**Product**
A small driverless warehouse robot that drives under a goods stand, raises it off the floor, carries it away and sets it down.

**Who needs it, and why**
Public hospitals buy through a joint framework tender for their supply stores. Staff now push the stands by hand. Bids are checked by acceptance tests, and the hospitals' own technicians do the repairs.

**Volume**
- 300 a year

**The stands**
- Flat underside 400 mm above the floor; legs 600 mm apart
- Stand and goods: 60 kg together, centre of mass up to 100 mm off the middle and 150 mm above the underside
- Feet to rise at least 15 mm, within 6 s
- Load stays up without power
- Four M6 threads on a 300 mm square for locating pieces

**The robot**
- At most 560 mm wide and 600 mm long
- At most 55 kg, so that two people can lift it

**Driving**
- At least 0.8 m/s laden
- Drives on 5 degree ramps, and holds there if power fails
- Keeps its grip over floor hollows of 10 mm
- No wheel lifts in an emergency stop
- Sees obstacles over at least 200 degrees, ahead and to the sides

**Duty and power**
- 200 lifts a day, 250 days a year, for eight years
- Four hours between charges
- 25.6 V supply; existing chargers give 29.2 V, 5 A
- Existing docks have two contacts 60 mm apart, 158 mm above the floor; the robot docks by itself

**Safety and surroundings**
- Dry indoor stores, IP20
- Emergency stop that cuts drive power
- One person can push a stopped robot, even with a flat battery
- No finger trapped at the body when the load comes down

**Service**
- A technician changes a drive wheel with hand tools in 30 minutes, leaving sensors and electronics in place

## Design

**What the stand fixes**

The stand's underside is at 400 mm. I set the lowered plate at 373, which leaves 27 mm to drive under. Closing that gap and raising the feet by 15 takes 42 mm, so the stroke is 50. The force is 600 N for the load and about 70 N for the lifted parts.

I plan on 45 kg for the robot, so 105 kg laden. On 5 degrees that pulls back with 105 x 9.81 x sin 5° = 90 N.

**Keeping the drive wheels on the floor**

Two driven wheels on the middle line let the robot turn on the spot. Four rigid casters carry the body. If I sprang the casters instead, a load 100 mm off centre would lean the plate. So the drive wheels are sprung, and their grip doesn't depend on where the load lies.

A swing arm is the obvious suspension. With its pivot at axle height and 120 mm away, 73 N of drive force would change the tyre's load by 73 x 82.5 / 120 = 50 N, out of 150. I use an upright slide on two 16 mm posts, where driving and braking change nothing. Two springs of 1.27 N/mm, fitted 42 mm short of their free length, give 107 N. With the wheel's own 43 N the tyre carries 150 N. A 10 mm hollow takes away 25 N. At a friction of 0.7 that still leaves 87 N of grip against 73 N of rated force. Travel is 12 mm each way; cresting a 5 degree ramp uses about 7.

The empty robot weighs 441 N, of which the tyres take 300, so each caster keeps about 35 N.

**A motor inside the wheel**

The frame walls stand 104 mm from the centre and the tyre's inner face is at 172.5. A gear motor in line won't fit in those 68 mm: even the lift's 60 W one is 143 long. I build a frameless 200 W motor into a 165 mm wheel. Its 6 N m rated gives 6 / 0.0825 = 73 N a wheel, 145 N in all, against 90 N on the ramp. At 116 rpm the robot does 1 m/s.

A spring-applied brake sits between axle clamp and hub. The ramp needs 3.7 N m a wheel and it holds 8. I specify a slipping torque of 6 N m, because a harder stop would lift casters under a high load.

The turned aluminium drum and cover run on a 6004 and a 6001 bearing. The 42CrMo4 axle is bored for the cable and clamped on flats under a cap. With the cap's four screws out, wheel, brake and cap lift out upwards.

**Raising 60 kg in a low body**

A scissor with 300 mm arms folded to 50 mm stands at 9.6 degrees, and would need 670 / tan 9.6° = 4 kN to start. A central screw pushes with the load itself.

Eight years make 400,000 lifts. Each turns the screw 20 times, about 1 m of rubbing on a 16 mm sliding thread, or 400 km in all. So I take a 16 x 5 ball screw. It runs back under load, and the motor's brake has to hold it: 670 x 0.005 / 2π = 0.53 N m at the screw is 0.027 N m at the motor, through a 2:1 belt and 10:1 gearbox. The brake gives 0.3. At 1000 N rated the screw needs about 0.9 N m. The plate rises at 10 mm/s.

Four 16 mm rods on a 156 mm square guide the plate in bushes 134 long. With 600 N on the plate's end, 215 mm out, each bush takes 600 x 0.215 / 4 = 32 N m; 73 is allowed. Counting only the 194 mm of its width above the carriage, less two screw holes, the 6 mm aluminium plate then sees about 77 MPa at its screws.

**Frame and skin**

The load runs from plate to carriage, tube, nut, screw, bearings, their housing, lift base, two bent walls, a 6 mm base plate, four seats and the casters. At 300 a year I laser-cut and bend the sheet parts, and drill and tap them in jigs. Carriage, walls, base plate and caster seats are steel. The lift base, tube, trays and load plate are aluminium to save mass.

The shells carry nothing. Injection tools half a metre across don't suit 300 a year, so the shells are vacuum-formed ABS with 1 degree of draft and generous radii. The camera's recess is too sharp for that and becomes a sintered nylon insert. The lidar looks out of a slot that wraps round the front and sides, with about 230 degrees of view.

The plate's underside can run down to its stop at 365. A pedestal with its hard edge at 351 would leave 14 mm there for a finger, and ISO 13854 asks 25. So the edge lies at 326, and the rubber collar on it ends at 338. The collar is soft because a flat hand is thicker than the 27 mm that this leaves. A skirt 97 deep hangs from the plate inside the pedestal; with the plate raised it still reaches 18 mm below the collar's top.

**Power, stopping and leads**

A 25.6 V, 20 Ah pack holds 512 Wh and slides in behind a rear hatch. One contact of the stop button drops the contactor; the other opens the drivers' safe-torque-off loop. All three brakes then close. A release switch opens the wheel brakes for pushing. It is fed ahead of the main switch, or from the charging socket if the pack is flat.

Motor cables leave through the axles and pass slots in the walls, with slack for the suspension. Nothing electric rides on the lift. The computer's supply lead can reach the main switch's socket, and with a like plug the mix-up could damage the computer. So its plug and socket are of a type that no other lead on the power board has. The dock contacts stand on a nose and reach 6 mm beyond the stop button.

**Building and mending it**

Casters, posts, carriers and walls go on the base plate first, then battery stop, computer and rear tray. The lift is built on the bench and screwed on. Lower shell, front tray, wheels, cover, load plate and battery follow. To change a wheel, a technician takes out 8 plate screws, 4 cover screws and 4 cap screws, and unplugs the deck buttons and the wheel's two leads. The cover passes over the carriage; trays and sensors stay.

**Check against the brief**

- Stand: met. The plate goes from 373 to 423, so the feet rise 23 mm in 5 s, against 15 mm and 6 s. The M6 pattern is there.
- Load held without power: met. If the belt broke, though, the load would sink, since the brake is on the motor's side. The screw itself needs a friction brake of over 0.53 N m behind a one-way clutch, tested for wear.
- Size: met, 507 wide and 535 long over sonars and dock contacts, against 560 and 600. Between the stand's legs that leaves about 46 each side.
- Mass: to be weighed. I plan on 45 kg; the parts may add up to about 49 without wiring. That leaves 55 - 49 = 6 kg for wiring and for the changes below, a larger base plate among them.
- Speed, ramp and hollows: met by calculation, at 1 m/s against 0.8, and 87 N of grip against 73. At the full 55 kg the ramp takes 115 x 9.81 x sin 5° = 98 N of the 145, which leaves 47 for rolling resistance, 4% of the weight; the brakes hold 8 N m a wheel against 4. The friction of 0.7 is assumed: 73 / 125 = 0.58 is needed, to be tested on the stores' floors.
- No wheel lifting: missed. At the 49 kg that the parts may reach, the brakes slow the laden robot at 145 / 109 = 1.3 m/s². With the load 100 mm ahead I estimate that a caster lifts at 1.5 going forwards, which is thin and needs a test. With it 100 mm off toward a front corner, I estimate that the opposite rear caster lifts at only 0.9. With the load behind, and braking in reverse, I estimate 1.25. So the robot only creeps backwards, and its weight sets the caster down again. The same low limit holds for starting forwards after reversing, until the casters have swung round. The casters must stand wider apart, within the 560 by 600 allowed, and stance and slipping torque be worked out together, with the load toward its worst corner each way (in reverse a rear one, which is worse than straight behind) and enough torque left to stop on the ramp. Empty, the brakes give 145 / 45 = 3.2 m/s² with only 35 N on each caster; that needs a test too.
- View: met, about 230 degrees against 200. Nothing looks backwards while docking, and I claim no safety rating for the lidar. A safety-rated scanner must replace it, with slot and front tray enlarged to take it, and the rear needs a pressure-sensitive bumper that touches before the contact nose does and is ignored only at the dock; both must stop the drives.
- Eight years' duty: to be tested, once fatigue at the load plate's countersunk holes is worked out for 400,000 lifts.
- Four hours: to be tested; the pack allows 115 W on average, with a tenth kept back for the brake release.
- Supply, charger and dock contacts: met, with the contacts 60 apart at 158. Docking by itself is to be tested.
- Emergency stop: met by the circuit.
- Pushing by hand: to be tested with a charged pack. Missed with a flat pack alone: the brakes then stay closed until a charger or spare pack is on the socket. Both need a mechanical hand release, worked from outside, that keeps the drives off while it is open. It may make them thicker and push the wheels outwards.
- Trapped fingers: met at the drawn sizes. With the plate on its stop, 365 - 338 = 27 mm stays open above the collar, against 25. The tolerances of formed cover, collar and stop must be worked out to fit in those 2 mm. A fist would need 100 and isn't protected; the manual warns of it, but pressure-sensitive edges round the collar, and on the deck, where 365 - 283 = 82 mm stays open, must also stop the lift.
- IP20 and the 30 minute wheel change: to be tested.
- Volume: the processes suit 300 a year.

One more point stays open. On a twisted floor one of the four rigid casters runs light or clear. I have to ask the buyer how far the floors twist, then work out the new stance for it, with one pair of casters on a rocking beam if need be.

**Sinking loads and lifting casters**

The changes called for above aren't in the model that follows yet. All hold up release: the hand release as a missed need, the others because someone could be hurt.

design.py (build123d, millimetres) builds the pieces and their assembly, and ends with product, the parts list, where each made piece names the folder of its shop programs. Its other words: bodies: what moves as one, the first standing still; joins: how the copies of a body hold; joints: a tree, each at 0 in the pose drawn; stops: copies that meet at the end of a range; couples: gears, screws, belts and cables; rolls: how it runs on the floor; springs: their two ends; cables: drawn only; order: each copy with the way it comes from, and how far; show: about six seconds of the product at work; along: threaded on before the wire is fixed; in_place: wound, tied or threaded where it sits; carries: the load of its use; yearly: how many are made in a year; spec: the ratings, loads, sizes and flows of such a product; drives: what moves each axis; tools: tool points with their payload; unit: two parts of one bought reducer or screw. Part 1 of 3:

FILE: design.py
"""Lifting warehouse transport robot: two sprung and braked hub-motor wheels, four casters and a ball-screw lift for 60 kg. The front looks toward -y."""

import math
from functools import cache

from build123d import *


# ---------------------------------------------------------------- skin
BASE, CORNER = 500, 105  # plan at the seam
WALL, DRAFT = 3, 1  # draft on the upright walls
FLOOR_GAP, HEM, TRIM_INSET = 20, 26, 1  # the bottom trim shows between them
SILL = 33  # top of the base plate
SLOT_SILL, SLOT_FLOOR, SEAM, ROOF_T = 167, 174, 214, 6
SLOT_END, SLOT_LEAN, LIP = 20, 30, 6  # y of the slot's end at the seam, its lean, width of the black lip
DECK, BEVEL, BLEND, TRIM_PLAY = 283, 23, 5, 0.1
NECK, NECK_R, FLARE, NECK_TOP = 245, 40, 30, 326  # the plate on its stop stays 27 above the collar, for fingers
COLLAR_H, COLLAR_WALL, COLLAR_SPIGOT = 12, 6, 6  # wall and spigot
PLATE_W, PLATE_L, PLATE_T, PLATE_R, PLATE_Z = 400, 430, 6, 20, 367
RECESS_W, RECESS_H, RECESS_R, RECESS_Z, RECESS_RIM = 100, 41, 5, 119.5, 1.5
RECESS_CREASE, CAMERA_TILT, CAMERA_DROP = 26, 20, 8  # crease above the recess's lower edge; window below its middle
RECESS_BEVEL, RECESS_BLEND = 25, 6  # its ends slope in and are blended into floor and brow
WINDOW_W, WINDOW_H, BEZEL_WALL = 73, 15, 2.5
SONAR_D, SONAR_HOLE, SONAR_Z, SONAR_X, SONAR_PITCH, SONAR_SPREAD = 23, 20, 89, 80, 30, 8
BUTTON_D, BUTTON_HOLE, BUTTON_X, BUTTON_PITCH = 16, 12, 208, 28
LIDAR_D, LIDAR_Y = 56, -195
LINER_WALL, LINER_FLANGE, CORE_DRAFT = 2.5, 21, 3
CORE_NOSE, CORE_CHEEK, CORE_R = (105, -145), (228, -52), 35  # the slot's back wall, round lift and wheels
HATCH_W, HATCH_H, HATCH_T, HATCH_Z, DOOR_W, DOOR_TOP = 284, 114, 2, 84, 244, 132  # battery and fuses lie behind it
PANEL_HOLE, PANEL_Z, STOP_X, SWITCH_X, SOCKET_X, RELEASE_X = 22, 190, 95, -55, -100, -5  # on the rear wall, seen from behind
CONTACT_PITCH, CONTACT_Z, CONTACT_D, CONTACT_HEAD, CONTACT_STUD = 60, 158, 20, 5, 18  # dock contacts
CONTACT_BLOCK, CONTACT_GRIP, CONTACT_SCREW_PITCH = (136, 30, 25), 8, 116  # the contacts stand 6 beyond the stop button
CONTACT_NECK, CONTACT_FLATS, CONTACT_PLAY, CONTACT_POCKET = 14, 11, 0.1, (84, 22, 6)  # the lugs lie flat in the pocket
CONTACT_WASHER, SPRING_WASHER, LUG, LUG_BARREL = (15, 1.2), (11, 1.2), (9.5, 0.8), (5, 9, 18)  # across and thick; the barrel's diameter, start and end
LEAD_HOLE, TRAY_HOLE = 16, 28  # for the cable bushes
BLOCK, BLOCK_L, BLOCK_HOLE, BLOCK_ALONG, BLOCK_AT_DOOR = 16, 17, 10, 96, 132  # glued fixing blocks
TAB, TAB_L, TAB_BEVEL, TAB_PLAY = 12, 40, 3, 0.3  # tabs under slot floor and roof back the lower shell's top edge
TABS_FRONT, TABS_SLOT, TABS_SEAM = (-110, 0, 110), (-125, -45), (45, 125)  # x along the front, y along the sides

# ---------------------------------------------------------------- frame
BASE_T, BASE_INSET = 6, 1
FRAME_X, FRAME_T, FRAME_L, FRAME_MID, FRAME_FOOT, FRAME_LEDGE = 104, 3, 340, 204, 26, 20
FRAME_END_Z = (45, 120)
TRAY_Z, TRAY_T, TRAY_START = 132, 3, 108
FRONT_TRAY, REAR_TRAY = (400, 108, 230), (420, 106, 207)  # width, and y of the inner and outer edge
TRAY_SHOULDER, FLANGE_W, FLANGE_TOP, FLANGE_R = (150, 228), 244, 208, 4  # the rear tray's flange backs the stop button, switches, socket and contacts
TRAY_EAR = (28, 246)  # width and reach; two ears of the front tray hold the shell beside the camera
CASTER_X, CASTER_Y, CASTER_H, CASTER_D, CASTER_TRAIL, CASTER_T, CASTER_ROOM = 165, 170, 100, 75, 20, 4, 122
SEAT_T, SEAT_W, SEAT_SPAN, SEAT_L, SEAT_HOLE_X, SEAT_ANGLES = 4, 52, 130, 168, 76, (45, -35)  # front and rear, across the corners
BATTERY, BATTERY_SHEET, BATTERY_LIP = (154, 215, 93), 2, 20
HANDLE, HANDLE_BAR, HANDLE_Z, CELL_SOCKET = (96, 36), 9, 24, (-64, 23)
STRAP_W, STRAP_H, STOP_W, STOP_FOOT = 184, 52, 100, 24
PAD, PAD_GAP = (80, 12, 3), 2  # foam, squeezed by a third, takes up the pack's tolerance

# ---------------------------------------------------------------- drive
WHEEL_D, WHEEL_W, TRACK = 165, 45, 390
WHEEL_GAP, WHEEL_WELL_L, BRAKE_WELL_L = (7.5, 3), 158, 68  # inside and outside the tyre; the cover's screw heads pass the base plate by 5
DRUM_D, DRUM_BORE, DRUM_END, DRUM_NOSE, DRUM_RELIEF, COVER_T = 140, 122, 18.5, 30, 23, 4
MAGNET_SEAT, STACK, STATOR_D, TEETH, MAGNETS = 14, (-10, 12), 107, 27, 30
COVER_FACE, COVER_BOSS, COVER_FLATS, COVER_CIRCLE, COVER_THREAD = -16, 52, 48, 131, 11
ENCODER_RING = (46, 52, 2)
AXLE_D, AXLE_FLATS, AXLE_BORE, AXLE_COLLAR, STATOR_SEAT, STATOR_WEB, STATOR_FLAT = 20, 17, 10, 24.5, 18, 1, 8
AXLE_SLOT, AXLE_SLOT_W, AXLE_BORE_END = (-15, -1), 9, -6
HUB_CABLE, PHASE_CORE, SIGNAL_CORE = 8, 2.4, 3  # three cores of 1.5 mm2 and a screened bundle of seven
INNER_BEARING, OUTER_BEARING, SCREW_BEARING = (20, 42, 12), (12, 28, 8), (12, 28, 8)  # 6004, 6001, 7001
BRAKE_D, BRAKE_L, BRAKE_CIRCLE, BRAKE_THREAD, DISC_D, DISC_T = 94, 19, 68, 11.5, 80, 4
# The body stands on four rigid casters. Each drive wheel slides on two upright posts, so neither drive nor brake changes what its tyre carries:
# 107 N from its springs and 43 N of its own, or 120 N in a dip of 12. The load's centre is to lie within 100 of the plate's middle.
TRAVEL, POST_X, POST_PITCH, POST_D, POST_SPIGOT, POST_THREAD = 12, 133, 120, 16, (12, 5.5), 17
CARRIER, CARRIER_LIP, CARRIER_LEAD = (35, 156, 50), 3, 1
SLIDE_D, SLIDE_L = 28, 70  # LM16LUU; full grip both ways puts 10 N m on each
SPRING_D, SPRING_WIRE, SPRING_COILS, SPRING_L, SPRING_FREE = 34, 2.5, 10, 55, 97  # 1.27 N a mm
HOLDER, HOLDER_BORE, HOLDER_SCREW_PITCH, HOLDER_THREAD, POST_WASHER = (46, 35, 15), 7.5, 18, 12, (18, 1.6)
CAP_X, CAP_W, CAP_L, CAP_H, CAP_NIP, CAP_PLAY = 137, 30, 82, 32, 0.5, 0.1  # the cap's screws are tightened to 6 N m
BUFFER_D, BUFFER_H, BUMP_D, BUMP_BORE = 20, 10, 24, 15.5
BOND, GROMMET = 0.06, (0.6, 7)  # glue gap; the grommet's wall and height
SEAT_GRIP, JOURNAL_PLAY, END_FLOAT = 0.02, 0.02, 0.2  # the turning outer rings sit in N7 seats against a shoulder, the standing inner rings slide
BUSH_GRIP = 0.06  # the cable bushes' oversize as sold

# ---------------------------------------------------------------- lift
STROKE, OVERRUN, LEAD = 50, 2, 5
LIFT_BASE, LIFT_BASE_T = (252, 210), 10
GUIDE_PITCH, ROD_D, ROD_SINK, ROD_FLATS, ROD_FLAT_SPAN = 156, 16, 3, 14, (8, 20)  # the spanner's flats, from the top
GUIDE_D, GUIDE_L, GUIDE_SQUARE, GUIDE_FLANGE, GUIDE_GRIP, GUIDE_CIRCLE = 32, 134, 42, 8, 3, 43  # triple length: 600 N on the plate's edge put 32 N m on each
ROD_SEAT, STOP_D, STOP_H = 16.05, 28, 12  # the stop lands on the bush's steel body, outside its seal
LIMIT_Z = (140, 186)  # each sensor comes on 8 before its end of the stroke and stays on to the stop; the encoder counts the rest
HOUSING_D, HOUSING_FLANGE, HOUSING_T, HOUSING_LIP, HOUSING_CIRCLE, BEARING_CAP_T, BEARING_CAP_BOSS = 40, 62, 6, 5, 50, 5, 6
SCREW_D, SCREW_TOP, SHAFT_D, SPACER_L, KEY = 16, 333, 10, 7, (3, 14)
LOCKNUT, BEARING_NIP = (19, 7), 0.2  # the cap bears on the outer rings, not on the housing
NUT_D, NUT_L, NUT_FLANGE, NUT_FLANGE_T, NUT_CIRCLE = 28, 42, 48, 10, 38  # SFU1605
TUBE_BORE, TUBE_WAIST, TUBE_HEAD, TUBE_SPIGOT, TUBE_THREAD, ROD_THREAD = 20, 36, 20, 3, 13, 17
BELT_PITCH, BELT_L, BELT_W, BELT_TEETH, PULLEY_TOP, PULLEY_W = 5, 300, 15, (18, 36), 189, 20  # HTD 300-5M
PULLEY_HUBS, PULLEY_HUB_H = (22, 30), 8
MOTOR_D, MOTOR_PILOT, MOTOR_CIRCLE, MOTOR_PLATE, MOTOR_SLOT = 52, 26, 40, (96, 66, 5), 6
CARRIAGE, CARRIAGE_R, CARRIAGE_T, CARRIAGE_NOTCH = 194, 16, 12, ((34, 12), (70, 48))  # the cover comes off over it
SKIRT, SKIRT_R, SKIRT_H, SKIRT_T, SKIRT_TAB, SKIRT_SEAM = 228, 32, 97, 1, 18, 0.5  # it runs 2.5 clear of the collar
FIXTURE_PITCH = 300

# ---------------------------------------------------------------- electrics
BOARD_T, BOARD_LIFT, BOARD_EDGE = 1.6, 7, 4
CONTROL_BOARD, CONTROL_AT = (110, 72), (100, -170)
POWER_BOARD, POWER_AT = (116, 92), (146, 156)
CONTROL_PLUGS = {"link": (-19, 29), "can": (-39, 29), "computer": (-47, 6), "sonar": (-47, -14), "upper limit": (2, 29), "lower limit": (16, 29), "buttons": (34, 29)}
POWER_PLUGS = {"battery": (-39, 38), "switch": (-20, 38), "socket": (10, 38), "dock": (34, 38),
               "drivers": (-50, 22), "stop": (-50, 7), "coil": (-50, -8), "computer": (-38, -38), "link": (-12, -38),
               "left brake": (19, -38), "right brake": (29, -38), "release": (39, -38)}
COMPUTER, COMPUTER_AT = (120, 100, 42), (0, -125)
COMPUTER_PORTS = {"camera": (-46, 15), "speaker": (-22, 8), "lidar": (0, 16), "supply": (18, 10), "serial": (42, 31)}  # x and width, all at the front
PORT_H, AERIAL_PORT = 13, (54, 30)
WHEEL_DRIVER, WHEEL_DRIVER_AT = (126, 97, 31), (0, 156.5)
DRIVER_PORTS = {"lift supply": -21, "lift can": -7, "can": 21, "battery can": -54, "minus": -40, "plus": -26, "board minus": 10, "service": 44}
LIFT_DRIVER, LIFT_DRIVER_AT = (62, 50, 28), (-68, -16)
SONAR_BOX, SONAR_BOX_AT = (48, 50, 20), (-68, -165)
CONTACTOR, CONTACTOR_AT = (44, 40, 46), (-165, 156)
FUSE_BLOCK, FUSE_AT = (26, 24, 60), (-107, 234)  # it hangs under the rear tray
COVER_SOCKET, COVER_SOCKET_AT, LEAD_CLIPS = (24, 16, 14), (72, 0), [(130, 0), (175, 0)]  # the deck buttons are unplugged here, through the neck
SPEAKER_D, SPEAKER_AT = 50, (-162, -150)
EAR, EAR_T = 12, 3
DRIVER_PORT_H, CLAMP_AT, CLAMP_EAR, TONGUE = 13, (38, 78), 13, (124, 68)  # clamps relieve the hub motors' cables; the tongue's width and front edge

# ---------------------------------------------------------------- standard parts
CLEAR = {3: 3.4, 4: 4.5, 5: 5.5, 6: 6.6, 8: 9}
PITCH = {3: 0.5, 4: 0.7, 5: 0.8, 6: 1, 8: 1.25}
SUNK = {4: 8.96, 5: 11.2, 6: 13.44, 8: 17.92}  # ISO 10642
CAP_HEAD = {3: 5.5, 4: 7, 5: 8.5, 6: 10}  # ISO 4762
BUTTON_HEAD = {3: (5.7, 1.65), 4: (7.6, 2.2), 5: (9.5, 2.75), 6: (10.5, 3.3), 8: (14, 4.4)}  # ISO 7380
SMALL_KEY = {3: 2, 4: 2.5, 5: 3, 6: 4, 8: 5}  # hexagon sockets of both
CLINCH = {3: (4.2, 6.3, 1.5), 4: (5.4, 7.9, 2), 5: (6.4, 8.7, 2), 6: (8.7, 11, 4)}  # hole, body, height

# ---------------------------------------------------------------- worked out
SLOPE = math.tan(math.radians(DRAFT))
LEAN = math.tan(math.radians(SLOT_LEAN))
CORNER_AT = BASE / 2 - CORNER
COVER_Z = SEAM + ROOF_T
BASE_Z = SILL - BASE_T
TRAY_TOP = TRAY_Z + TRAY_T
BOARD_Z = TRAY_TOP + BOARD_LIFT
AXLE_Z = WHEEL_D / 2
COVER_SEAT = -WHEEL_W / 2 + COVER_T
ENCODER_Z = COVER_FACE + 3
AXLE_SHOULDER = CAP_X + CAP_W / 2 - TRACK / 2
AXLE_END = AXLE_SHOULDER - CAP_W
CARRIER_Z = SILL + BUFFER_H + TRAVEL
AXLE_SEAT = AXLE_Z - AXLE_FLATS / 2 - CARRIER_Z
CAP_Z = CARRIER_Z + AXLE_SEAT + CAP_NIP
SPRING_Z = CARRIER_Z + CARRIER[2]
HOLDER_Z = SPRING_Z + SPRING_L
BUMP_Z = CARRIER_Z + CARRIER_LIP + SLIDE_L + TRAVEL
CONTACT_SHOULDER = -CONTACT_GRIP - CONTACT_PLAY  # it stands proud of the plastic, so the nut clamps metal only
LUG_Z = CONTACT_SHOULDER - CONTACT_WASHER[1]
CONTACT_SEAT = (CONTACT_NECK + 0.6, CONTACT_FLATS + CONTACT_PLAY, 3)
TAB_SECTION = [(0, 0), (0, TAB_BEVEL - TAB), (TAB_BEVEL, -TAB), (TAB, -TAB), (TAB, 0)]
LIFT_Z = SEAM - LIFT_BASE_T
CARRIAGE_Z = PLATE_Z - CARRIAGE_T
BEARING_TOP = SEAM + HOUSING_T
NUT_Z = BEARING_TOP + BEARING_CAP_T + BEARING_CAP_BOSS + OVERRUN
TUBE_L = CARRIAGE_Z - NUT_Z - NUT_FLANGE_T
ROD_Z = LIFT_Z - GUIDE_FLANGE - STROKE - OVERRUN
ROD_L = CARRIAGE_Z + ROD_SINK - ROD_Z
PITCH_R = [teeth * BELT_PITCH / math.tau for teeth in BELT_TEETH]
PULLEY_R = [r - 0.57 for r in PITCH_R]
BELT_SPAN = BELT_L - math.pi * sum(PITCH_R)
MOTOR_Y = (BELT_SPAN + math.sqrt(BELT_SPAN**2 - 8 * (PITCH_R[1] - PITCH_R[0]) ** 2)) / 4
BELT_Z = PULLEY_TOP - PULLEY_W / 2
BATTERY_FRONT = FRAME_L / 2 - BATTERY[1]
STOP_Y, LIP_Z = BATTERY_FRONT - PAD_GAP, SILL + BATTERY[2] + PAD_GAP
SIDES = (1, -1)  # left, right


def square(a, b):
    return [(sx * a, sy * b) for sy in (-1, 1) for sx in SIDES]


def ring(d, angles):
    return [(d / 2 * math.cos(math.radians(a)), d / 2 * math.sin(math.radians(a))) for a in angles]


def moved(points, x, y, angle=0):
    c, s = math.cos(math.radians(angle)), math.sin(math.radians(angle))
    return [(x + c * u - s * v, y + s * u + c * v) for u, v in points]


def ear_holes(size, count=2):
    """Fixing holes in the ears of a bought case."""
    return square(size[0] / 2 + EAR / 2, size[1] / 2 - EAR) if count == 4 else [(s * (size[0] / 2 + EAR / 2), 0) for s in SIDES]


def board_holes(size):
    return square(size[0] / 2 - BOARD_EDGE, size[1] / 2 - BOARD_EDGE)


def half_width(z):
    """The skin's half width at height z."""
    return BASE / 2 + (SEAM - z) * SLOPE


def on_wall(heading, along, z):
    """A place on the outside of a flat wall (heading 0 front, 90 left, 180 rear), with z pointing out and y up."""
    return Rot(0, 0, heading) * Pos(along, -half_width(z), z) * Rot(90 - DRAFT, 0, 0)


def on_corner(side, angle, z):
    return Pos(side * CORNER_AT, -CORNER_AT) * Rot(0, 0, side * angle) * Pos(0, CORNER_AT - half_width(z), z) * Rot(90 - DRAFT, 0, 0)


def blocks_at(z):
    return [Rot(0, 0, heading) * Pos(s * (BLOCK_AT_DOOR if heading == 180 else BLOCK_ALONG), WALL - half_width(z), z) for heading in (0, 90, 180, 270) for s in SIDES]


def tab_at(heading, along, edge, z):
    """A place at height z, just inside the shell's top edge."""
    return Rot(0, 0, heading) * Pos(along, WALL + TAB_PLAY - half_width(edge), z)


def block_holes(z):
    return [tuple((at * Pos(0, BLOCK_HOLE)).position)[:2] for at in blocks_at(z)]


# ---------------------------------------------------------------- hole patterns
DIAGONAL = (45, 135, 225, 315)
CASTERS = square(CASTER_X, CASTER_Y)
SEAT_TURNS = [s * angle for angle in SEAT_ANGLES for s in SIDES]
CASTER_HOLES = square(28, 17)
SEAT_HOLES = square(SEAT_HOLE_X, 15)
SEAT_SCREWS = [p for at, turn in zip(CASTERS, SEAT_TURNS) for p in moved(SEAT_HOLES, *at, turn)]
FOOT_X, FOOT_YS = FRAME_X - 17, (-135, -45, 45, 135)
LEDGE_X, LEDGE_YS, TRAY_YS = FRAME_X + 12, (-75, 0, 75), (118, 154)
STRAP_X, STRAP_ZS = FRAME_X - 19, (86, 110)
FRAME_SCREWS = [(s * FOOT_X, y) for s in SIDES for y in FOOT_YS]
LEDGE_SCREWS = [(s * LEDGE_X, y) for s in SIDES for y in LEDGE_YS]
FRONT_TRAY_SCREWS = [(s * LEDGE_X, -y) for s in SIDES for y in TRAY_YS]
REAR_TRAY_SCREWS = [(s * LEDGE_X, y) for s in SIDES for y in TRAY_YS]
TRAY_NUTS = [(s * LEDGE_X, end * y) for s in SIDES for end in SIDES for y in TRAY_YS]
STRAP_SCREWS = [(s * STRAP_X, z) for s in SIDES for z in STRAP_ZS]
POST_YS = (-POST_PITCH / 2, POST_PITCH / 2)
SLIDE_HOLES = [(0, y) for y in POST_YS]
POSTS = [(s * POST_X, y) for s in SIDES for y in POST_YS]
HOLDER_HOLES = [(s * HOLDER_SCREW_PITCH / 2, HOLDER[2] / 2) for s in SIDES]
HOLDER_SCREWS = [p for y in POST_YS for p in moved(HOLDER_HOLES, y, HOLDER_Z)]
CAP_HOLES = square(7, 17)
CARRIER_HOLES = moved(CAP_HOLES, CAP_X - POST_X, 0)
BRAKE_HOLES = ring(BRAKE_CIRCLE, (90, 270))
COVER_HOLES = ring(COVER_CIRCLE, range(30, 360, 60))
ENCODER_HOLES = ring(60, (60, 180, 300))
DROOP_BUFFERS = [(s * POST_X, 0) for s in SIDES]
EAR_SCREWS = block_holes(TRAY_Z - BLOCK)[:2]
STOP_HOLES = [(s * 35, -BATTERY_SHEET - 13) for s in SIDES]
STOP_SCREWS = moved(STOP_HOLES, 0, STOP_Y)
GUIDES = square(GUIDE_PITCH / 2, GUIDE_PITCH / 2)
GUIDE_HOLES = ring(GUIDE_CIRCLE, DIAGONAL)
GUIDE_SCREWS = [p for at in GUIDES for p in moved(GUIDE_HOLES, *at)]
HOUSING_HOLES = ring(HOUSING_CIRCLE, DIAGONAL)
NUT_HOLES = ring(NUT_CIRCLE, (*DIAGONAL, 90, 270))
TUBE_HOLES = ring(NUT_CIRCLE, DIAGONAL)
MOTOR_HOLES = ring(MOTOR_CIRCLE, DIAGONAL)
MOTOR_PLATE_HOLES = moved(square(36, 13), 0, -2)
TENSION_SCREWS = moved(MOTOR_PLATE_HOLES, 0, MOTOR_Y)
PLATE_SCREWS = square(87, 58) + square(58, 87)
FIXTURE_HOLES = square(FIXTURE_PITCH / 2, FIXTURE_PITCH / 2)
TAB_HOLES = [(s * 22, -105) for s in SIDES] + [(s * 105, -22) for s in SIDES]
SKIRT_SCREWS = TAB_HOLES + moved(TAB_HOLES, 0, 0, 180)
ROOF_SCREWS = square(108, 38)
LINER_SCREWS = [(s * x, y) for s in SIDES for x, y in ((60, -132), (160, -87), (215, -18))]
BUTTONS = [(BUTTON_X, s * BUTTON_PITCH / 2) for s in SIDES]
HATCH_HOLES = moved(square(BLOCK_AT_DOOR, 29), 0, 9)
CONTACTS = [(s * CONTACT_PITCH / 2, 0) for s in SIDES]
CONTACT_SCREWS = [(s * CONTACT_SCREW_PITCH / 2, 0) for s in SIDES]
CAMERA_HOLES, CAMERA_EAR = [(s * 51, 0) for s in SIDES], 13
LIDAR_HOLES = square(26, 26)
SPEAKER_HOLES = ring(SPEAKER_D + 8, (45, 225))
COMPUTER_SCREWS = moved(ear_holes(COMPUTER, 4), *COMPUTER_AT)
LIFT_DRIVER_SCREWS = moved(ear_holes(LIFT_DRIVER), *LIFT_DRIVER_AT, 90)
SOCKET_SCREWS = moved(ear_holes(COVER_SOCKET), *COVER_SOCKET_AT, 90)
FUSE_HOLES = [(s * 7, -2) for s in SIDES]
FUSE_SCREWS = moved(FUSE_HOLES, *FUSE_AT)
FRONT_UNIT_SCREWS = moved(LIDAR_HOLES, 0, LIDAR_Y) + moved(ear_holes(SONAR_BOX), *SONAR_BOX_AT) + moved(SPEAKER_HOLES, *SPEAKER_AT)
REAR_UNIT_SCREWS = moved(ear_holes(WHEEL_DRIVER, 4), *WHEEL_DRIVER_AT) + moved(ear_holes(CONTACTOR), *CONTACTOR_AT)
REAR_UNIT_SCREWS += [(s * (CLAMP_AT[0] + CLAMP_EAR), CLAMP_AT[1]) for s in SIDES]
CONTROL_POSTS = moved(board_holes(CONTROL_BOARD), *CONTROL_AT)
POWER_POSTS = moved(board_holes(POWER_BOARD), *POWER_AT)
SONAR_WAY, CELL_WAY = (SONAR_BOX_AT[0], -212), (FUSE_AT[0], 204)  # the battery's leads rise beside its way out

# ---------------------------------------------------------------- places
FLIP = Rot(180, 0, 0)
SONARS = [at for s in (-1, 1) for at in sorted([*(on_wall(0, s * SONAR_X + k * SONAR_PITCH / 2, SONAR_Z) for k in SIDES),
                                                *(on_corner(s, 45 + k * SONAR_SPREAD, SONAR_Z) for k in SIDES)], key=lambda at: at.position.X)]
BEZEL_AT = on_wall(0, 0, RECESS_Z)
CAMERA_FACE = Pos(0, -CAMERA_DROP, -(RECESS_H / 2 - CAMERA_DROP) * math.tan(math.radians(CAMERA_TILT))) * Rot(-CAMERA_TILT, 0, 0)
CAMERA_AT = BEZEL_AT * CAMERA_FACE
HATCH_AT = on_wall(180, 0, HATCH_Z)
DOCK_WALL = on_wall(180, 0, CONTACT_Z)
DOCK_AT = DOCK_WALL * Pos(0, 0, CONTACT_BLOCK[2])
PANEL = [on_wall(180, x, PANEL_Z) for x in (STOP_X, SWITCH_X, SOCKET_X, RELEASE_X)]
ANTENNAS = [on_wall(s * 90, -s * 60, 112) * Pos(0, 0, -WALL) * FLIP for s in SIDES]


def outward(side, x, y, z):
    """A place on the left or right side, with z pointing out and x up."""
    return Plane((side * x, y, z), x_dir=(0, 0, 1), z_dir=(side, 0, 0)).location


HUBS = [outward(s, TRACK / 2, 0, AXLE_Z) for s in SIDES]
HALVES = [Rot(0, 0, turn) for turn in (0, 180)]  # the right side is the left one, turned round
CARRIERS = [half * Pos(POST_X, 0, CARRIER_Z) for half in HALVES]
CAPS = [half * Pos(CAP_X, 0, CAP_Z) for half in HALVES]
HOLDERS = [Pos(x, y, HOLDER_Z) * HALVES[x < 0] for x, y in POSTS]
SEATS = [Pos(x, y, SILL) * Rot(0, 0, turn) for (x, y), turn in zip(CASTERS, SEAT_TURNS)]
CASTER_TOPS = [at * Pos(0, 0, CASTER_H - SILL) for at in SEATS]
LIMITS = [outward(1, FRAME_X, -GUIDE_PITCH / 2, z) for z in LIMIT_Z]
SHELL_BLOCKS = blocks_at(SILL) + [HATCH_AT * Pos(x, y, -WALL) * FLIP * Pos(0, -BLOCK_HOLE) for x, y in HATCH_HOLES]
COVER_BLOCKS, EAR_BLOCKS = blocks_at(COVER_Z), blocks_at(TRAY_Z - BLOCK)[:2]
SLOT_TABS = [tab_at(0, x, SLOT_SILL, SLOT_FLOOR - LINER_WALL) for x in TABS_FRONT] + [tab_at(s * 90, s * y, SLOT_SILL, SLOT_FLOOR - LINER_WALL) for s in SIDES for y in TABS_SLOT]
SEAM_TABS = [tab_at(s * 90, s * y, SEAM, SEAM) for s in SIDES for y in TABS_SEAM]


def level(points, z, down=False, on=Location()):
    """Places at the points, at height z of the place `on`; screws there point up if `down`."""
    return [on * Pos(x, y, z) * (FLIP if down else Location()) for x, y in points]


# ---------------------------------------------------------------- features; each works on the part that is being built
CUT = Mode.SUBTRACT


def slab(x0, x1, y0, y1, z0, z1, mode=Mode.ADD, on=Location()):
    with Locations(on * Pos((x0 + x1) / 2, (y0 + y1) / 2, (z0 + z1) / 2)):
        Box(abs(x1 - x0), abs(y1 - y0), abs(z1 - z0), mode=mode)


def pad(w, l, r, z0, z1, at=((0, 0),), mode=Mode.ADD, on=Location(), taper=0):
    with BuildSketch(Plane(on * Pos(0, 0, z0))) as outline:
        with Locations(*at):
            RectangleRounded(w, l, r)
    extrude(outline.sketch, abs(z1 - z0), dir=Plane(on).z_dir * math.copysign(1, z1 - z0), taper=taper, mode=mode)


def slots(length, width, z0, z1, at=((0, 0),), angle=0, mode=CUT, on=Location()):
    with BuildSketch(Plane(on * Pos(0, 0, z0))) as outline:
        with Locations(*at):
            SlotOverall(length, width, rotation=angle)
    extrude(outline.sketch, z1 - z0, dir=Plane(on).z_dir, mode=mode)


def posts(d, z0, z1, at=((0, 0),), mode=Mode.ADD, on=Location()):
    with Locations(*level(at, (z0 + z1) / 2, on=on)):
        Cylinder(d / 2, abs(z1 - z0), mode=mode)


def holes(d, z0, z1, at=((0, 0),), on=Location()):
    posts(d, z0, z1, at, CUT, on)


def sunk_holes(size, depth, places):
    """Countersunk clearance holes, down from each place."""
    with Locations(*places):
        CounterSinkHole(CLEAR[size] / 2, SUNK[size] / 2, depth, counter_sink_angle=90)


def turned(*profile, mode=Mode.ADD):
    """Revolves a profile of (diameter, z) about z."""
    with BuildSketch(Plane.XZ) as section:
        Polygon(*[(d / 2, z) for d, z in profile], align=None)
    revolve(section.sketch, Axis.Z, mode=mode)


def prism(corners, plane, start, end, mode=Mode.ADD):
    """Extrudes an outline of (u, v) or (u, v, corner radius) along the plane's normal."""
    with BuildSketch(plane.offset(start)) as outline:
        Polygon(*[c[:2] for c in corners], align=None)
        for u, v, r in (c for c in corners if len(c) > 2):
            fillet(outline.vertices().sort_by_distance((u, v, 0))[0], r)
    extrude(outline.sketch, end - start, dir=plane.z_dir, mode=mode)


def folded(line, t, plane, start, end, r=0):
    """Sheet of thickness t along a middle line; the inside radius of its bends is r, or else t."""
    points, r = [Vector(*p) for p in line], r or t
    ways = [(b - a).normalized() for a, b in zip(points, points[1:])]
    sides = []
    for s in SIDES:
        side = []
        for p, a, b in zip(points, [ways[0], *ways], [*ways, ways[-1]]):
            q = p + Vector(-a.Y - b.Y, a.X + b.X) * (s * t / 2 / (1 + a.dot(b)))
            side.append((q.X, q.Y) if a is b else (q.X, q.Y, r if a.cross(b).Z * s > 0 else r + t))
        sides.append(side)
    prism(sides[0] + sides[1][::-1], plane, start, end)


def case(size, hole, count=2):
    """The body of a bought unit, with a fixing ear at each end."""
    w, l, h = size
    pad(w, l, 3, 0, h)
    pad(w + 2 * EAR, l if count == 4 else 16, 2, 0, EAR_T)
    holes(CLEAR[hole], 0, EAR_T, ear_holes(size, count))


def sockets(w, h, y, places):
    """Keyed sockets that stand 4 out of the face at y."""
    for x, z in places:
        slab(x - w / 2, x + w / 2, y, y + math.copysign(4, y), z - h / 2, z + h / 2)


ACROSS = Plane.YZ.location  # u = y, v = z, along x
LENGTHWISE = Plane.XZ.location  # u = x, v = z, along -y


# ---------------------------------------------------------------- skin
def skin(inset, z0, z1):
    """The body's drafted outside between two heights, or what lies `inset` inside it."""
    half = half_width(z0) - inset
    with BuildPart() as body:
        pad(2 * half, 2 * half, half - CORNER_AT, z0, z1, taper=DRAFT)
    return body.part


def hood(inset, z0, z1):
    """Upper cover with its bevel and flared pedestal."""
    deck, grow = DECK - inset, (NECK_TOP - DECK + inset) * SLOPE - inset
    with BuildPart() as body:
        add(skin(inset, z0, deck))
        chamfer(body.edges().group_by(Axis.Z)[-1], BEVEL - inset * (2 - math.sqrt(2)))
        fillet(body.edges().filter_by(lambda e: e.center().Z > DECK - 2 * BEVEL + 10 and abs((e @ 0 - e @ 1).Z) < 0.1), BLEND - inset)
        pad(NECK + 2 * grow, NECK + 2 * grow, NECK_R + grow, deck, z1, taper=DRAFT)
        foot = body.edges().filter_by_position(Axis.Z, deck - 0.1, deck + 0.1).filter_by(lambda e: e.center().length < math.hypot(deck, NECK * 0.7))
        fillet(foot, FLARE + inset)
    return body.part


def slot_end(z):
    """y of the shell's slanted edge at height z."""
    return SLOT_END - (SEAM - z) * LEAN


def slot_room(floor, ahead=0):
    """The lidar slot seen from the side, from a floor up, with its end moved ahead."""
    return [(-BASE, floor), (slot_end(floor) - ahead, floor), (slot_end(COVER_Z) - ahead, COVER_Z), (-BASE, COVER_Z)]


def core_plan(inset):
    """Corners of the slot's back wall, `inset` inside its foot."""
    (nose_x, nose_y), (cheek_x, cheek_y) = CORE_NOSE, CORE_CHEEK
    half_turn = math.atan2(cheek_y - nose_y, cheek_x - nose_x) / 2
    left = [(nose_x - inset * math.tan(half_turn), nose_y + inset, CORE_R - inset),
            (cheek_x - inset, cheek_y + inset * math.tan(math.pi / 4 - half_turn), CORE_R - inset), (cheek_x - inset, 2 * SLOT_END)]
    return left + [(-c[0], *c[1:]) for c in left[::-1]]


def liner_body(inset, z0, rear):
    """Slot floor, slanted ends and back wall as one body."""
    ahead = (LIP - inset) / math.cos(math.radians(SLOT_LEAN))
    with BuildPart() as core:
        prism(core_plan(inset), Plane.XY, SLOT_FLOOR - LINER_WALL, SEAM - inset)
        draft(core.faces().filter_by(lambda f: abs(f.normal_at().Z) < 0.5 and f.center().Y < 2 * SLOT_END - 1), Plane.XY.offset(SLOT_FLOOR), CORE_DRAFT)
    with BuildPart() as body:
        add(skin(inset, z0, SEAM - inset))
        prism(slot_room(SLOT_FLOOR - inset, ahead), Plane.YZ, -BASE, BASE, CUT)
        add(core.part)
        if inset:  # the sheet's back rounds over the inside corners
            fillet(body.edges().filter_by(lambda e: e.is_interior), inset + 1)
        slab(-BASE, BASE, rear, BASE, 0, COVER_Z, CUT)
    return body.part


@cache
def make_lower_shell():
    with BuildPart() as shell:
        add(skin(0, HEM, SEAM))
        add(skin(WALL, HEM - 1, SEAM + 1), mode=CUT)
        prism(slot_room(SLOT_SILL), Plane.YZ, -BASE, BASE, CUT)
        pad(RECESS_W + 2 * RECESS_RIM, RECESS_H + 2 * RECESS_RIM, RECESS_R + RECESS_RIM, -5, 5, mode=CUT, on=Pos(BEZEL_AT.position) * LENGTHWISE)
        for at in SONARS:
            holes(SONAR_HOLE, -2 * WALL, 1, on=at)
        slab(-DOOR_W / 2, DOOR_W / 2, CORNER_AT, BASE, 0, DOOR_TOP, CUT)  # battery door
        holes(CLEAR[4], -2 * WALL, 1, HATCH_HOLES, HATCH_AT)
        holes(CLEAR[4], -2 * WALL, 1, CONTACT_SCREWS, DOCK_WALL)
        holes(LEAD_HOLE, -2 * WALL, 1, on=DOCK_WALL)
        for at in PANEL:
            holes(PANEL_HOLE + 0.5, -2 * WALL, 1, on=at)  # 22 mm panel devices, IEC 60947-5-1
    return shell.part


@cache
def make_upper_cover():
    with BuildPart() as cover:
        add(hood(0, COVER_Z, NECK_TOP))
        slab(-BASE, BASE, -BASE, BASE, COVER_Z + TRIM_PLAY, NECK_TOP - TRIM_PLAY, Mode.INTERSECT)
        add(hood(WALL, COVER_Z - 1, NECK_TOP + 1), mode=CUT)
        holes(BUTTON_HOLE + 0.2, DECK - 2 * WALL, DECK + 1, BUTTONS)
    return cover.part


@cache
def make_slot_liner():
    with BuildPart() as liner:
        add(liner_body(0, SLOT_SILL, slot_end(SEAM - LINER_WALL)))
        add(liner_body(LINER_WALL, SLOT_SILL - 1, SLOT_END + 1), mode=CUT)
        under_flange = liner.edges().filter_by_position(Axis.Z, SEAM - LINER_WALL - 0.1, SEAM - LINER_WALL + 0.1)
        fillet(under_flange.filter_by(lambda e: e.is_interior and e.center().Y < 0), LINER_WALL)
        prism([(slot_end(SLOT_SILL), SLOT_SILL), (BASE, SLOT_SILL), (BASE, SEAM), (SLOT_END, SEAM)], Plane.YZ, -BASE, BASE, CUT)  # sits on the shell's edge
        prism(core_plan(LINER_FLANGE), Plane.XY, SLOT_FLOOR, SEAM, CUT)
        holes(LIDAR_D + 2, SLOT_SILL, SEAM, [(0, LIDAR_Y)])
        holes(CLEAR[4], SLOT_FLOOR, SEAM, LINER_SCREWS)
    return liner.part


@cache
def make_slot_roof():
    """Its edge is the black seam. It is drawn from its underside."""
    with BuildPart() as roof:
        pad(BASE, BASE, CORNER, 0, ROOF_T)
        pad(200, 212, 18, 0, ROOF_T, [(0, 6)], CUT)  # the lift passes
        pad(240, 70, 18, 0, ROOF_T, [(0, 175)], CUT)  # air from the drivers rises into the cover
        holes(CLEAR[5], 0, ROOF_T, ROOF_SCREWS)
        holes(5, 0, ROOF_T, LINER_SCREWS)  # M4 inserts
        sunk_holes(4, ROOF_T, level(block_holes(COVER_Z), 0, True))
    return roof.part


@cache
def make_collar():
    """Soft, for a hand that is thicker than the gap under the lowered plate."""
    spigot, bore, step = WALL + 0.5, COLLAR_WALL, WALL - 0.5
    with BuildPart() as collar:
        pad(NECK, NECK, NECK_R, 0, COLLAR_H, taper=DRAFT)
        pad(NECK - 2 * spigot, NECK - 2 * spigot, NECK_R - spigot, 0, -COLLAR_SPIGOT, taper=DRAFT)
        fillet(collar.edges().filter_by(lambda e: e.is_interior), 0.8)
        for end in (step, -COLLAR_SPIGOT):
            pad(NECK - 2 * bore, NECK - 2 * bore, NECK_R - bore, 0, end, mode=CUT, taper=-DRAFT)
        pad(NECK - 2 * WALL, NECK - 2 * WALL, NECK_R - WALL, step, COLLAR_H, mode=CUT, taper=-DRAFT)
        fillet(collar.edges().filter_by_position(Axis.Z, step - 0.1, step + 0.1), 1)
    return collar.part


@cache
def make_camera_bezel():
    # The recess is too sharp for the formed shell, so it is an insert with a fine seam
    crease, depth = RECESS_CREASE - RECESS_H / 2, RECESS_CREASE * math.tan(math.radians(CAMERA_TILT))
    rim, back = RECESS_RIM - 0.2, 1.2 * BEZEL_WALL
    end, run = RECESS_W / 2, depth * math.tan(math.radians(RECESS_BEVEL))
    with BuildPart() as recess:
        prism([(-RECESS_H - crease, depth), (crease, -depth, RECESS_BLEND + 2), (RECESS_H - crease, depth)], Plane.YZ, -RECESS_W, RECESS_W)
        prism([(-end - run, depth), (end + run, depth), (end - run, -depth), (run - end, -depth)], Plane.XZ, -RECESS_W, RECESS_W, Mode.INTERSECT)
        fillet(recess.edges().filter_by(lambda e: abs(e.center().X) > 1 and e.center().Z < depth - 1), RECESS_BLEND)
        slab(-RECESS_W, RECESS_W, -RECESS_W, RECESS_W, 1, depth, CUT)
    with BuildPart() as bezel:
        pad(RECESS_W + 2 * rim, RECESS_H + 2 * rim, RECESS_R + rim, -WALL, 0)
        pad(RECESS_W + 12, RECESS_H + 12, 8, -WALL - BEZEL_WALL, -WALL)  # glue flange
        prism([(-RECESS_H / 2, -back), (crease, -depth - back), (RECESS_H / 2 + back, -back)], Plane.YZ, -RECESS_W / 2 - BEZEL_WALL, RECESS_W / 2 + BEZEL_WALL)
        posts(9, -CAMERA_EAR, -BEZEL_WALL, CAMERA_HOLES, on=CAMERA_FACE)
        add(recess.part, mode=CUT)
        slots(WINDOW_W, WINDOW_H, -BEZEL_WALL, 1, on=CAMERA_FACE)
        slots(90.6, 25.6, -20, -BEZEL_WALL, on=CAMERA_FACE)  # the camera's seat
        holes(4, -CAMERA_EAR, 7 - CAMERA_EAR, CAMERA_HOLES, CAMERA_FACE)  # M3 inserts
    return bezel.part


@cache
def make_fixing_block():
    with BuildPart() as block:
        prism([(0, 0), (BLOCK_L, 0), (BLOCK_L, BLOCK), (BLOCK * SLOPE, BLOCK)], Plane.YZ, -BLOCK / 2, BLOCK / 2)
        holes(5, 0, BLOCK, [(0, BLOCK_HOLE)])  # M4 insert
    return block.part


@cache
def make_seam_tab():
    """It hangs under z = 0; its bevel leads the shell's edge in."""
    with BuildPart() as tab:
        prism(TAB_SECTION, Plane.YZ, -TAB_L / 2, TAB_L / 2)
    return tab.part


@cache
def make_bottom_trim():
    edge, lip = BASE - 2 * BASE_INSET, half_width(HEM) - TRIM_INSET
    with BuildPart() as trim:
        pad(BASE, BASE, CORNER, FLOOR_GAP, SILL)
        pad(2 * lip, 2 * lip, lip - CORNER_AT, FLOOR_GAP, HEM - 0.3)
        fillet(trim.edges().group_by(Axis.Z)[0], 2.5)
        pad(edge, edge, edge / 2 - CORNER_AT, BASE_Z, SILL, mode=CUT)
        pad(edge - 9, edge - 9, edge / 2 - 4.5 - CORNER_AT, FLOOR_GAP, BASE_Z, mode=CUT)
    return trim.part


@cache
def make_load_plate():
    with BuildPart() as plate:
        pad(PLATE_W, PLATE_L, PLATE_R, 0, PLATE_T)
        sunk_holes(6, PLATE_T, level(PLATE_SCREWS, PLATE_T))
        holes(6, 0, PLATE_T, FIXTURE_HOLES)  # M6 for fixtures
        holes(4, 0, PLATE_T, SKIRT_SCREWS)
    return plate.part


@cache
def make_rear_hatch():
    with BuildPart() as hatch:
        pad(HATCH_W, HATCH_H, 8, 0, HATCH_T)
        slots(28, 4, 0, HATCH_T, [(9 * k, 26) for k in range(-7, 8)], 90)  # vents
        holes(CLEAR[4], 0, HATCH_T, HATCH_HOLES)
    return hatch.part


@cache
def make_contact_block():
    w, h, t = CONTACT_BLOCK
    with BuildPart() as block:
        slab(-w / 2, w / 2, -h / 2, h / 2, -t, 0)
        pad(*CONTACT_SEAT, -t, 0, CONTACTS, CUT)  # the flats keep each contact from turning
        pad(*CONTACT_POCKET, -t, -CONTACT_GRIP, mode=CUT)  # room for lugs, leads and a socket spanner
        sunk_holes(4, t, level(CONTACT_SCREWS, 0))
    return block.part


@cache
def make_dock_contact():
    with BuildPart() as contact:
        turned((0, CONTACT_HEAD), (CONTACT_D - 2, CONTACT_HEAD), (CONTACT_D, CONTACT_HEAD - 1), (CONTACT_D, 0), (CONTACT_NECK, 0), (CONTACT_NECK, CONTACT_SHOULDER + 0.5),
               (CONTACT_NECK - 1, CONTACT_SHOULDER), (5, CONTACT_SHOULDER), (5, 0.5 - CONTACT_STUD), (4, -CONTACT_STUD), (0, -CONTACT_STUD))
        for s in SIDES:
            slab(-CONTACT_D, CONTACT_D, s * CONTACT_FLATS / 2, s * CONTACT_D, CONTACT_SHOULDER, 0, CUT)
    return contact.part


@cache
def make_contact_lug():
    """Its barrel points along x."""
    (across, t), (d, start, end) = LUG, LUG_BARREL
    with BuildPart() as lug:
        posts(across, -t, 0)
        slab(0, start + 1, -d / 2 + 1, d / 2 - 1, -t, 0)
        posts(d, start, end, [(0, -d / 2 + 0.1)], on=ACROSS)
        holes(5.3, -t, 0)
    return lug.part


# ---------------------------------------------------------------- frame
@cache
def make_base_plate():
    edge = BASE - 2 * BASE_INSET
    with BuildPart() as plate:
        pad(edge, edge, edge / 2 - CORNER_AT, 0, BASE_T)
        pad(WHEEL_W + sum(WHEEL_GAP), WHEEL_WELL_L, 8, 0, BASE_T, [(s * (TRACK + WHEEL_GAP[1] - WHEEL_GAP[0]) / 2, 0) for s in SIDES], CUT)
        pad(2 * BRAKE_L + 6, BRAKE_WELL_L, 6, 0, BASE_T, [(s * (CAP_X + CAP_W / 2 + BRAKE_L), 0) for s in SIDES], CUT)  # the brakes dip in here
        holes(CASTER_ROOM, 0, BASE_T, CASTERS)
        slots(24, 6, 0, BASE_T, [(12 * k, -214) for k in range(-5, 6)], 90)  # air inlet
        holes(6, 0, BASE_T, DROOP_BUFFERS)
        holes(5, 0, BASE_T, SEAT_SCREWS + FRAME_SCREWS + STOP_SCREWS)
        holes(4, 0, BASE_T, COMPUTER_SCREWS)
        holes(POST_SPIGOT[0], 0, BASE_T, POSTS)  # H7
        holes(CLEAR[4], 0, BASE_T, block_holes(SILL))
    return plate.part

@cache
def make_frame_wall():
    """Drawn as the left one, in the robot's frame; the right one is the same, turned round."""
    t, bend = FRAME_T, 2 * FRAME_T
    x, end, mid = FRAME_X - t / 2, FRAME_L / 2 - bend, FRAME_MID / 2
    step = [(end, TRAY_Z - bend), (mid, TRAY_Z - bend), (mid, LIFT_Z - bend)]
    with BuildPart() as wall:
        prism([(end, SILL + bend), *step, *[(-y, z) for y, z in step[::-1]], (-end, SILL + bend)], Plane.YZ, FRAME_X - t, FRAME_X)
        folded([(x, SILL + bend + t), (x, SILL + t / 2), (FRAME_X - FRAME_FOOT, SILL + t / 2)], t, Plane.XZ, bend - end, end - bend)
        folded([(x, LIFT_Z - bend - t), (x, LIFT_Z - t / 2), (FRAME_X + FRAME_LEDGE, LIFT_Z - t / 2)], t, Plane.XZ, -mid, mid)
        for s in SIDES:
            folded([(x, TRAY_Z - bend - t), (x, TRAY_Z - t / 2), (FRAME_X + FRAME_LEDGE, TRAY_Z - t / 2)], t, Plane.XZ, s * TRAY_START, s * end)
            folded([(x, s * (end - t)), (x, s * (FRAME_L - t) / 2), (FRAME_X - FRAME_FOOT, s * (FRAME_L - t) / 2)], t, Plane.XY, *FRAME_END_Z)
        holes(CLINCH[5][0], -FRAME_L / 2, FRAME_L / 2, [(STRAP_X, z) for z in STRAP_ZS], LENGTHWISE)
        slots(56, 24, FRAME_X - t, FRAME_X, [(0, AXLE_Z + 4)], 90, on=ACROSS)  # the motor's cable rises and falls here
        pad(44, 64, 10, FRAME_X - t, FRAME_X, [(s * 68, 80) for s in SIDES], CUT, ACROSS)
        pad(76, 44, 10, FRAME_X - t, FRAME_X, [(0, 160)], CUT, ACROSS)
        holes(6, FRAME_X - t, FRAME_X, HOLDER_SCREWS, ACROSS)  # M5, with room for the foot's bend
        holes(8.2, FRAME_X - t, FRAME_X, [(-GUIDE_PITCH / 2, z) for z in LIMIT_Z], ACROSS)
        holes(CLEAR[5], SILL, SILL + t, [(FOOT_X, y) for y in FOOT_YS])
        holes(CLINCH[5][0], LIFT_Z - t, LIFT_Z, [(LEDGE_X, y) for y in LEDGE_YS])
        holes(CLINCH[4][0], TRAY_Z - t, TRAY_Z, [(LEDGE_X, s * y) for s in SIDES for y in TRAY_YS])
    return wall.part


@cache
def make_caster_seat():
    t, top = SEAT_T, CASTER_H - SILL
    half = [(SEAT_L / 2, t / 2), ((SEAT_SPAN - t) / 2, t / 2), ((SEAT_SPAN - t) / 2, top + t / 2)]
    with BuildPart() as seat:
        folded(half + [(-x, z) for x, z in half[::-1]], t, Plane.XZ, -SEAT_W / 2, SEAT_W / 2)
        holes(CLEAR[5], 0, t, SEAT_HOLES)
        holes(CLINCH[6][0], top, top + t, CASTER_HOLES)
    return seat.part


@cache
def make_front_tray():
    x, near, far = FRONT_TRAY[0] / 2, -FRONT_TRAY[1], -FRONT_TRAY[2]
    with BuildPart() as tray:
        prism([(x, near, 5), (-x, near, 5), (-x, far, 60), (x, far, 60)], Plane.XY, 0, TRAY_T)
        pad(TRAY_EAR[0], 2 * (TRAY_EAR[1] + far), 6, 0, TRAY_T, [(u, far) for u, _ in EAR_SCREWS])
        holes(5, 0, TRAY_T, EAR_SCREWS)  # M4, with room for the formed shell
        pad(56, 18, 6, 0, TRAY_T, [SONAR_WAY], CUT)
        holes(6, 0, TRAY_T, moved([(0, 0), *ring(20, range(0, 360, 60)), *ring(35, range(30, 360, 60))], *SPEAKER_AT))  # grille
        holes(CLEAR[4], 0, TRAY_T, FRONT_TRAY_SCREWS)
        holes(CLINCH[3][0], 0, TRAY_T, FRONT_UNIT_SCREWS + CONTROL_POSTS)
    return tray.part


@cache
def make_rear_tray():
    """Its flange lies against the inside of the shell."""
    x, near, far = REAR_TRAY[0] / 2, *REAR_TRAY[1:]
    t, half, shoulder, top, down = TRAY_T, FLANGE_W / 2, TRAY_SHOULDER[1], FLANGE_TOP - TRAY_Z, Pos(0, 0, -TRAY_Z)
    left = [(TONGUE[0] / 2, TONGUE[1], 5), (TONGUE[0] / 2, near, 5), (x, near, 5), (x, far, 10), (*TRAY_SHOULDER, 10), (half, shoulder, 3), (half, shoulder + 2 * t)]
    upright = [(half_width(TRAY_Z + z) - WALL - t / 2, z) for z in (t / 2, top)]
    with BuildPart() as tray:
        prism(left + [(-c[0], *c[1:]) for c in left[::-1]], Plane.XY, 0, t)
        folded([(shoulder, t / 2), *upright], t, Plane.YZ, -half, half, FLANGE_R)
        fillet(tray.edges().filter_by(lambda e: e.center().Z > top - 1 and e.length < 2 * t), 5)
        holes(TRAY_HOLE, 0, t, [CELL_WAY])
        holes(CLEAR[4], 0, t, REAR_TRAY_SCREWS + FUSE_SCREWS)
        holes(CLINCH[4][0], 0, t, REAR_UNIT_SCREWS)
        holes(CLINCH[3][0], 0, t, POWER_POSTS)
        for at in PANEL:
            holes(PANEL_HOLE + 1, -WALL - 2 * t, 0, on=down * at)
        holes(LEAD_HOLE, -WALL - 2 * t, 0, on=down * DOCK_WALL)
        holes(CLINCH[4][0], -WALL - 2 * t, 0, CONTACT_SCREWS, down * DOCK_WALL)
    return tray.part


@cache
def make_battery_stop():
    """Its face toward the battery lies at y = 0."""
    t, top = BATTERY_SHEET, LIP_Z - SILL
    with BuildPart() as stop:
        folded([(-STOP_FOOT, t / 2), (-t / 2, t / 2), (-t / 2, top + t / 2), (BATTERY_LIP, top + t / 2)], t, Plane.YZ, -STOP_W / 2, STOP_W / 2)
        holes(CLEAR[5], 0, t, STOP_HOLES)
    return stop.part


@cache
def make_battery_strap():
    """The inside corner under its lip lies on the x axis."""
    t = BATTERY_SHEET
    with BuildPart() as strap:
        pad(STRAP_W, STRAP_H - t, 5, -t, 0, [(0, -(STRAP_H + t) / 2)], on=LENGTHWISE)
        folded([(t / 2, -2 * t), (t / 2, t / 2), (-BATTERY_LIP, t / 2)], t, Plane.YZ, -STOP_W / 2, STOP_W / 2)
        holes(CLEAR[5], -t, 0, moved(STRAP_SCREWS, 0, -LIP_Z), LENGTHWISE)
    return strap.part


@cache
def make_battery_pad():
    w, l, t = PAD
    with BuildPart() as foam:
        slab(-w / 2, w / 2, -l / 2, l / 2, -t, 0)
    return foam.part


@cache
def make_caster_plate():
    with BuildPart() as plate:
        pad(72, 50, 6, -CASTER_T, 0)
        turned((0, -CASTER_T), (44, -CASTER_T), (44, -7), (40, -9), (12, -9), (12, -14.1), (20, -14.1), (18, -17), (0, -17))
        holes(CLEAR[6], -CASTER_T, 0, CASTER_HOLES)
    return plate.part


@cache
def make_caster_fork():
    top, axle = CASTER_H - 9, CASTER_D / 2
    with BuildPart() as fork:
        posts(46, top - 5, top)
        for s in SIDES:
            prism([(-16, top - 3), (16, top - 3), (CASTER_TRAIL + 12, axle - 9, 8), (CASTER_TRAIL - 6, axle - 9, 8)], Plane.YZ, s * 12, s * 15)
            posts(13, s * 15, s * 18, [(CASTER_TRAIL, axle)], on=ACROSS)
        posts(8, -15, 15, [(CASTER_TRAIL, axle)], on=ACROSS)
        holes(12.1, top - 5, top)
    return fork.part


@cache
def make_caster_wheel():
    with BuildPart() as wheel:
        posts(CASTER_D, -11, 11)
        fillet(wheel.edges().filter_by(GeomType.CIRCLE), 4)
        for s in SIDES:
            turned((CASTER_D - 17, s * 11), (CASTER_D - 19, s * 7), (22, s * 7), (20, s * 11), mode=CUT)
        posts(16, -11.9, 11.9)
        holes(8.1, -12, 12)
    return wheel.part


# ---------------------------------------------------------------- suspension
@cache
def make_wheel_carrier():
    """It slides on both posts; the axle lies on the floor of its notch, along x."""
    (w, l, h), half, lead_in = CARRIER, CAP_L / 2, CARRIER_LEAD
    notch = [(half, AXLE_SEAT), (half, h - lead_in), (half + lead_in, h)]
    with BuildPart() as carrier:
        slab(-w / 2, w / 2, -l / 2, l / 2, 0, h)
        prism(notch + [(-y, z) for y, z in notch[::-1]], Plane.YZ, -w, w, CUT)
        holes(SLIDE_D, CARRIER_LIP, h, SLIDE_HOLES)  # H7
        chamfer(carrier.edges().filter_by(GeomType.CIRCLE).group_by(Axis.Z)[-1], 0.5)
        holes(POST_D + 4, 0, CARRIER_LIP, SLIDE_HOLES)
        holes(6, 0, AXLE_SEAT, CARRIER_HOLES)
    return carrier.part


@cache
def make_axle_cap():
    """It straddles the axle and carries the brake: with its four screws out, wheel, brake and cap lift out as one."""
    half, axle = (CAP_L - CAP_PLAY) / 2, AXLE_Z - CAP_Z
    with BuildPart() as cap:
        slab(-CAP_W / 2, CAP_W / 2, -half, half, 0, CAP_H)
        fillet(cap.edges().filter_by(Axis.X), 2)
        slab(-CAP_W, CAP_W, -AXLE_D / 2, AXLE_D / 2, 0, axle + AXLE_FLATS / 2, CUT)
        holes(CLEAR[5], -CAP_W / 2, CAP_W / 2, [(y, axle + z) for z, y in BRAKE_HOLES], ACROSS)
        holes(CLEAR[6], 0, CAP_H, CAP_HOLES)
    return cap.part


@cache
def make_wheel_post():
    """Ground shaft, h6; its shoulder stands on z = 0."""
    top, spigot, foot = HOLDER_Z - SILL, POST_SPIGOT[0] - JOURNAL_PLAY, -POST_SPIGOT[1]
    with BuildPart() as post:
        turned((0, foot), (spigot - 1, foot), (spigot, foot + 0.5), (spigot, 0), (POST_D, 0), (POST_D, top - 0.5), (POST_D - 1, top), (0, top))
        holes(6, foot, foot + POST_THREAD)
        holes(6, top - POST_THREAD, top)
    return post.part


@cache
def make_post_holder():
    """It ties a post's top, at the origin, to the frame wall, and seats spring and bump buffer."""
    (l, w, h), wall = HOLDER, FRAME_X - POST_X
    with BuildPart() as holder:
        slab(wall, wall + l, -w / 2, w / 2, 0, h)
        holes(HOLDER_BORE, 0, h)  # M6, with room to set the posts parallel
        holes(5, wall, wall + HOLDER_THREAD, HOLDER_HOLES, ACROSS)
    return holder.part


@cache
def make_wheel_spring():
    return make_sleeve(SPRING_D - 2 * SPRING_WIRE, SPRING_D, 0, SPRING_L)


@cache
def make_slide_bush():
    with BuildPart() as bush:
        posts(SLIDE_D - 0.04, 0, SLIDE_L)
        chamfer(bush.edges().filter_by(GeomType.CIRCLE), 0.6)
        holes(POST_D + 0.04, 0, SLIDE_L)
    return bush.part


@cache
def make_bump_buffer():
    """It is stretched 3 % onto the post, inside the spring."""
    return make_sleeve(BUMP_BORE, BUMP_D, 0, HOLDER_Z - BUMP_Z)


@cache
def make_buffer():
    with BuildPart() as buffer:
        posts(BUFFER_D, 0, BUFFER_H)
        posts(6, -6, 0)
    return buffer.part


# ---------------------------------------------------------------- hub motor; z points out of the robot
@cache
def make_wheel_axle():
    inner, outer, tip = INNER_BEARING[0] - JOURNAL_PLAY, OUTER_BEARING[0] - JOURNAL_PLAY, DRUM_END + OUTER_BEARING[2]
    seat, stator, shoulder = COVER_FACE - INNER_BEARING[2], STATOR_SEAT - BOND, DRUM_END - END_FLOAT
    with BuildPart() as axle:
        turned((0, AXLE_END), (AXLE_D - 1, AXLE_END), (AXLE_D - 0.05, AXLE_END + 0.5), (AXLE_D - 0.05, seat - 1), (inner, seat), (inner, COVER_FACE),
               (AXLE_COLLAR, COVER_FACE), (AXLE_COLLAR, STATOR_WEB), (stator, STATOR_WEB), (stator, STACK[1] - 0.5), (stator - 1, STACK[1]),
               (15, STACK[1]), (15, shoulder), (outer, shoulder), (outer, tip - 0.5), (outer - 1, tip), (0, tip))
        turned((0, AXLE_END), (AXLE_BORE, AXLE_END), (AXLE_BORE, AXLE_BORE_END), (0, AXLE_BORE_END + 0.3 * AXLE_BORE), mode=CUT)
        for s in SIDES:
            slab(s * AXLE_FLATS / 2, s * AXLE_D, -AXLE_D, AXLE_D, AXLE_END, AXLE_SHOULDER, CUT)
        slab(STATOR_FLAT, AXLE_D, -AXLE_D, AXLE_D, STATOR_WEB, STACK[1], CUT)
        slots(AXLE_SLOT[1] - AXLE_SLOT[0], AXLE_SLOT_W, 0, AXLE_D, [(0, sum(AXLE_SLOT) / 2)], 90, on=ACROSS)  # the cable leaves the bore
    return axle.part
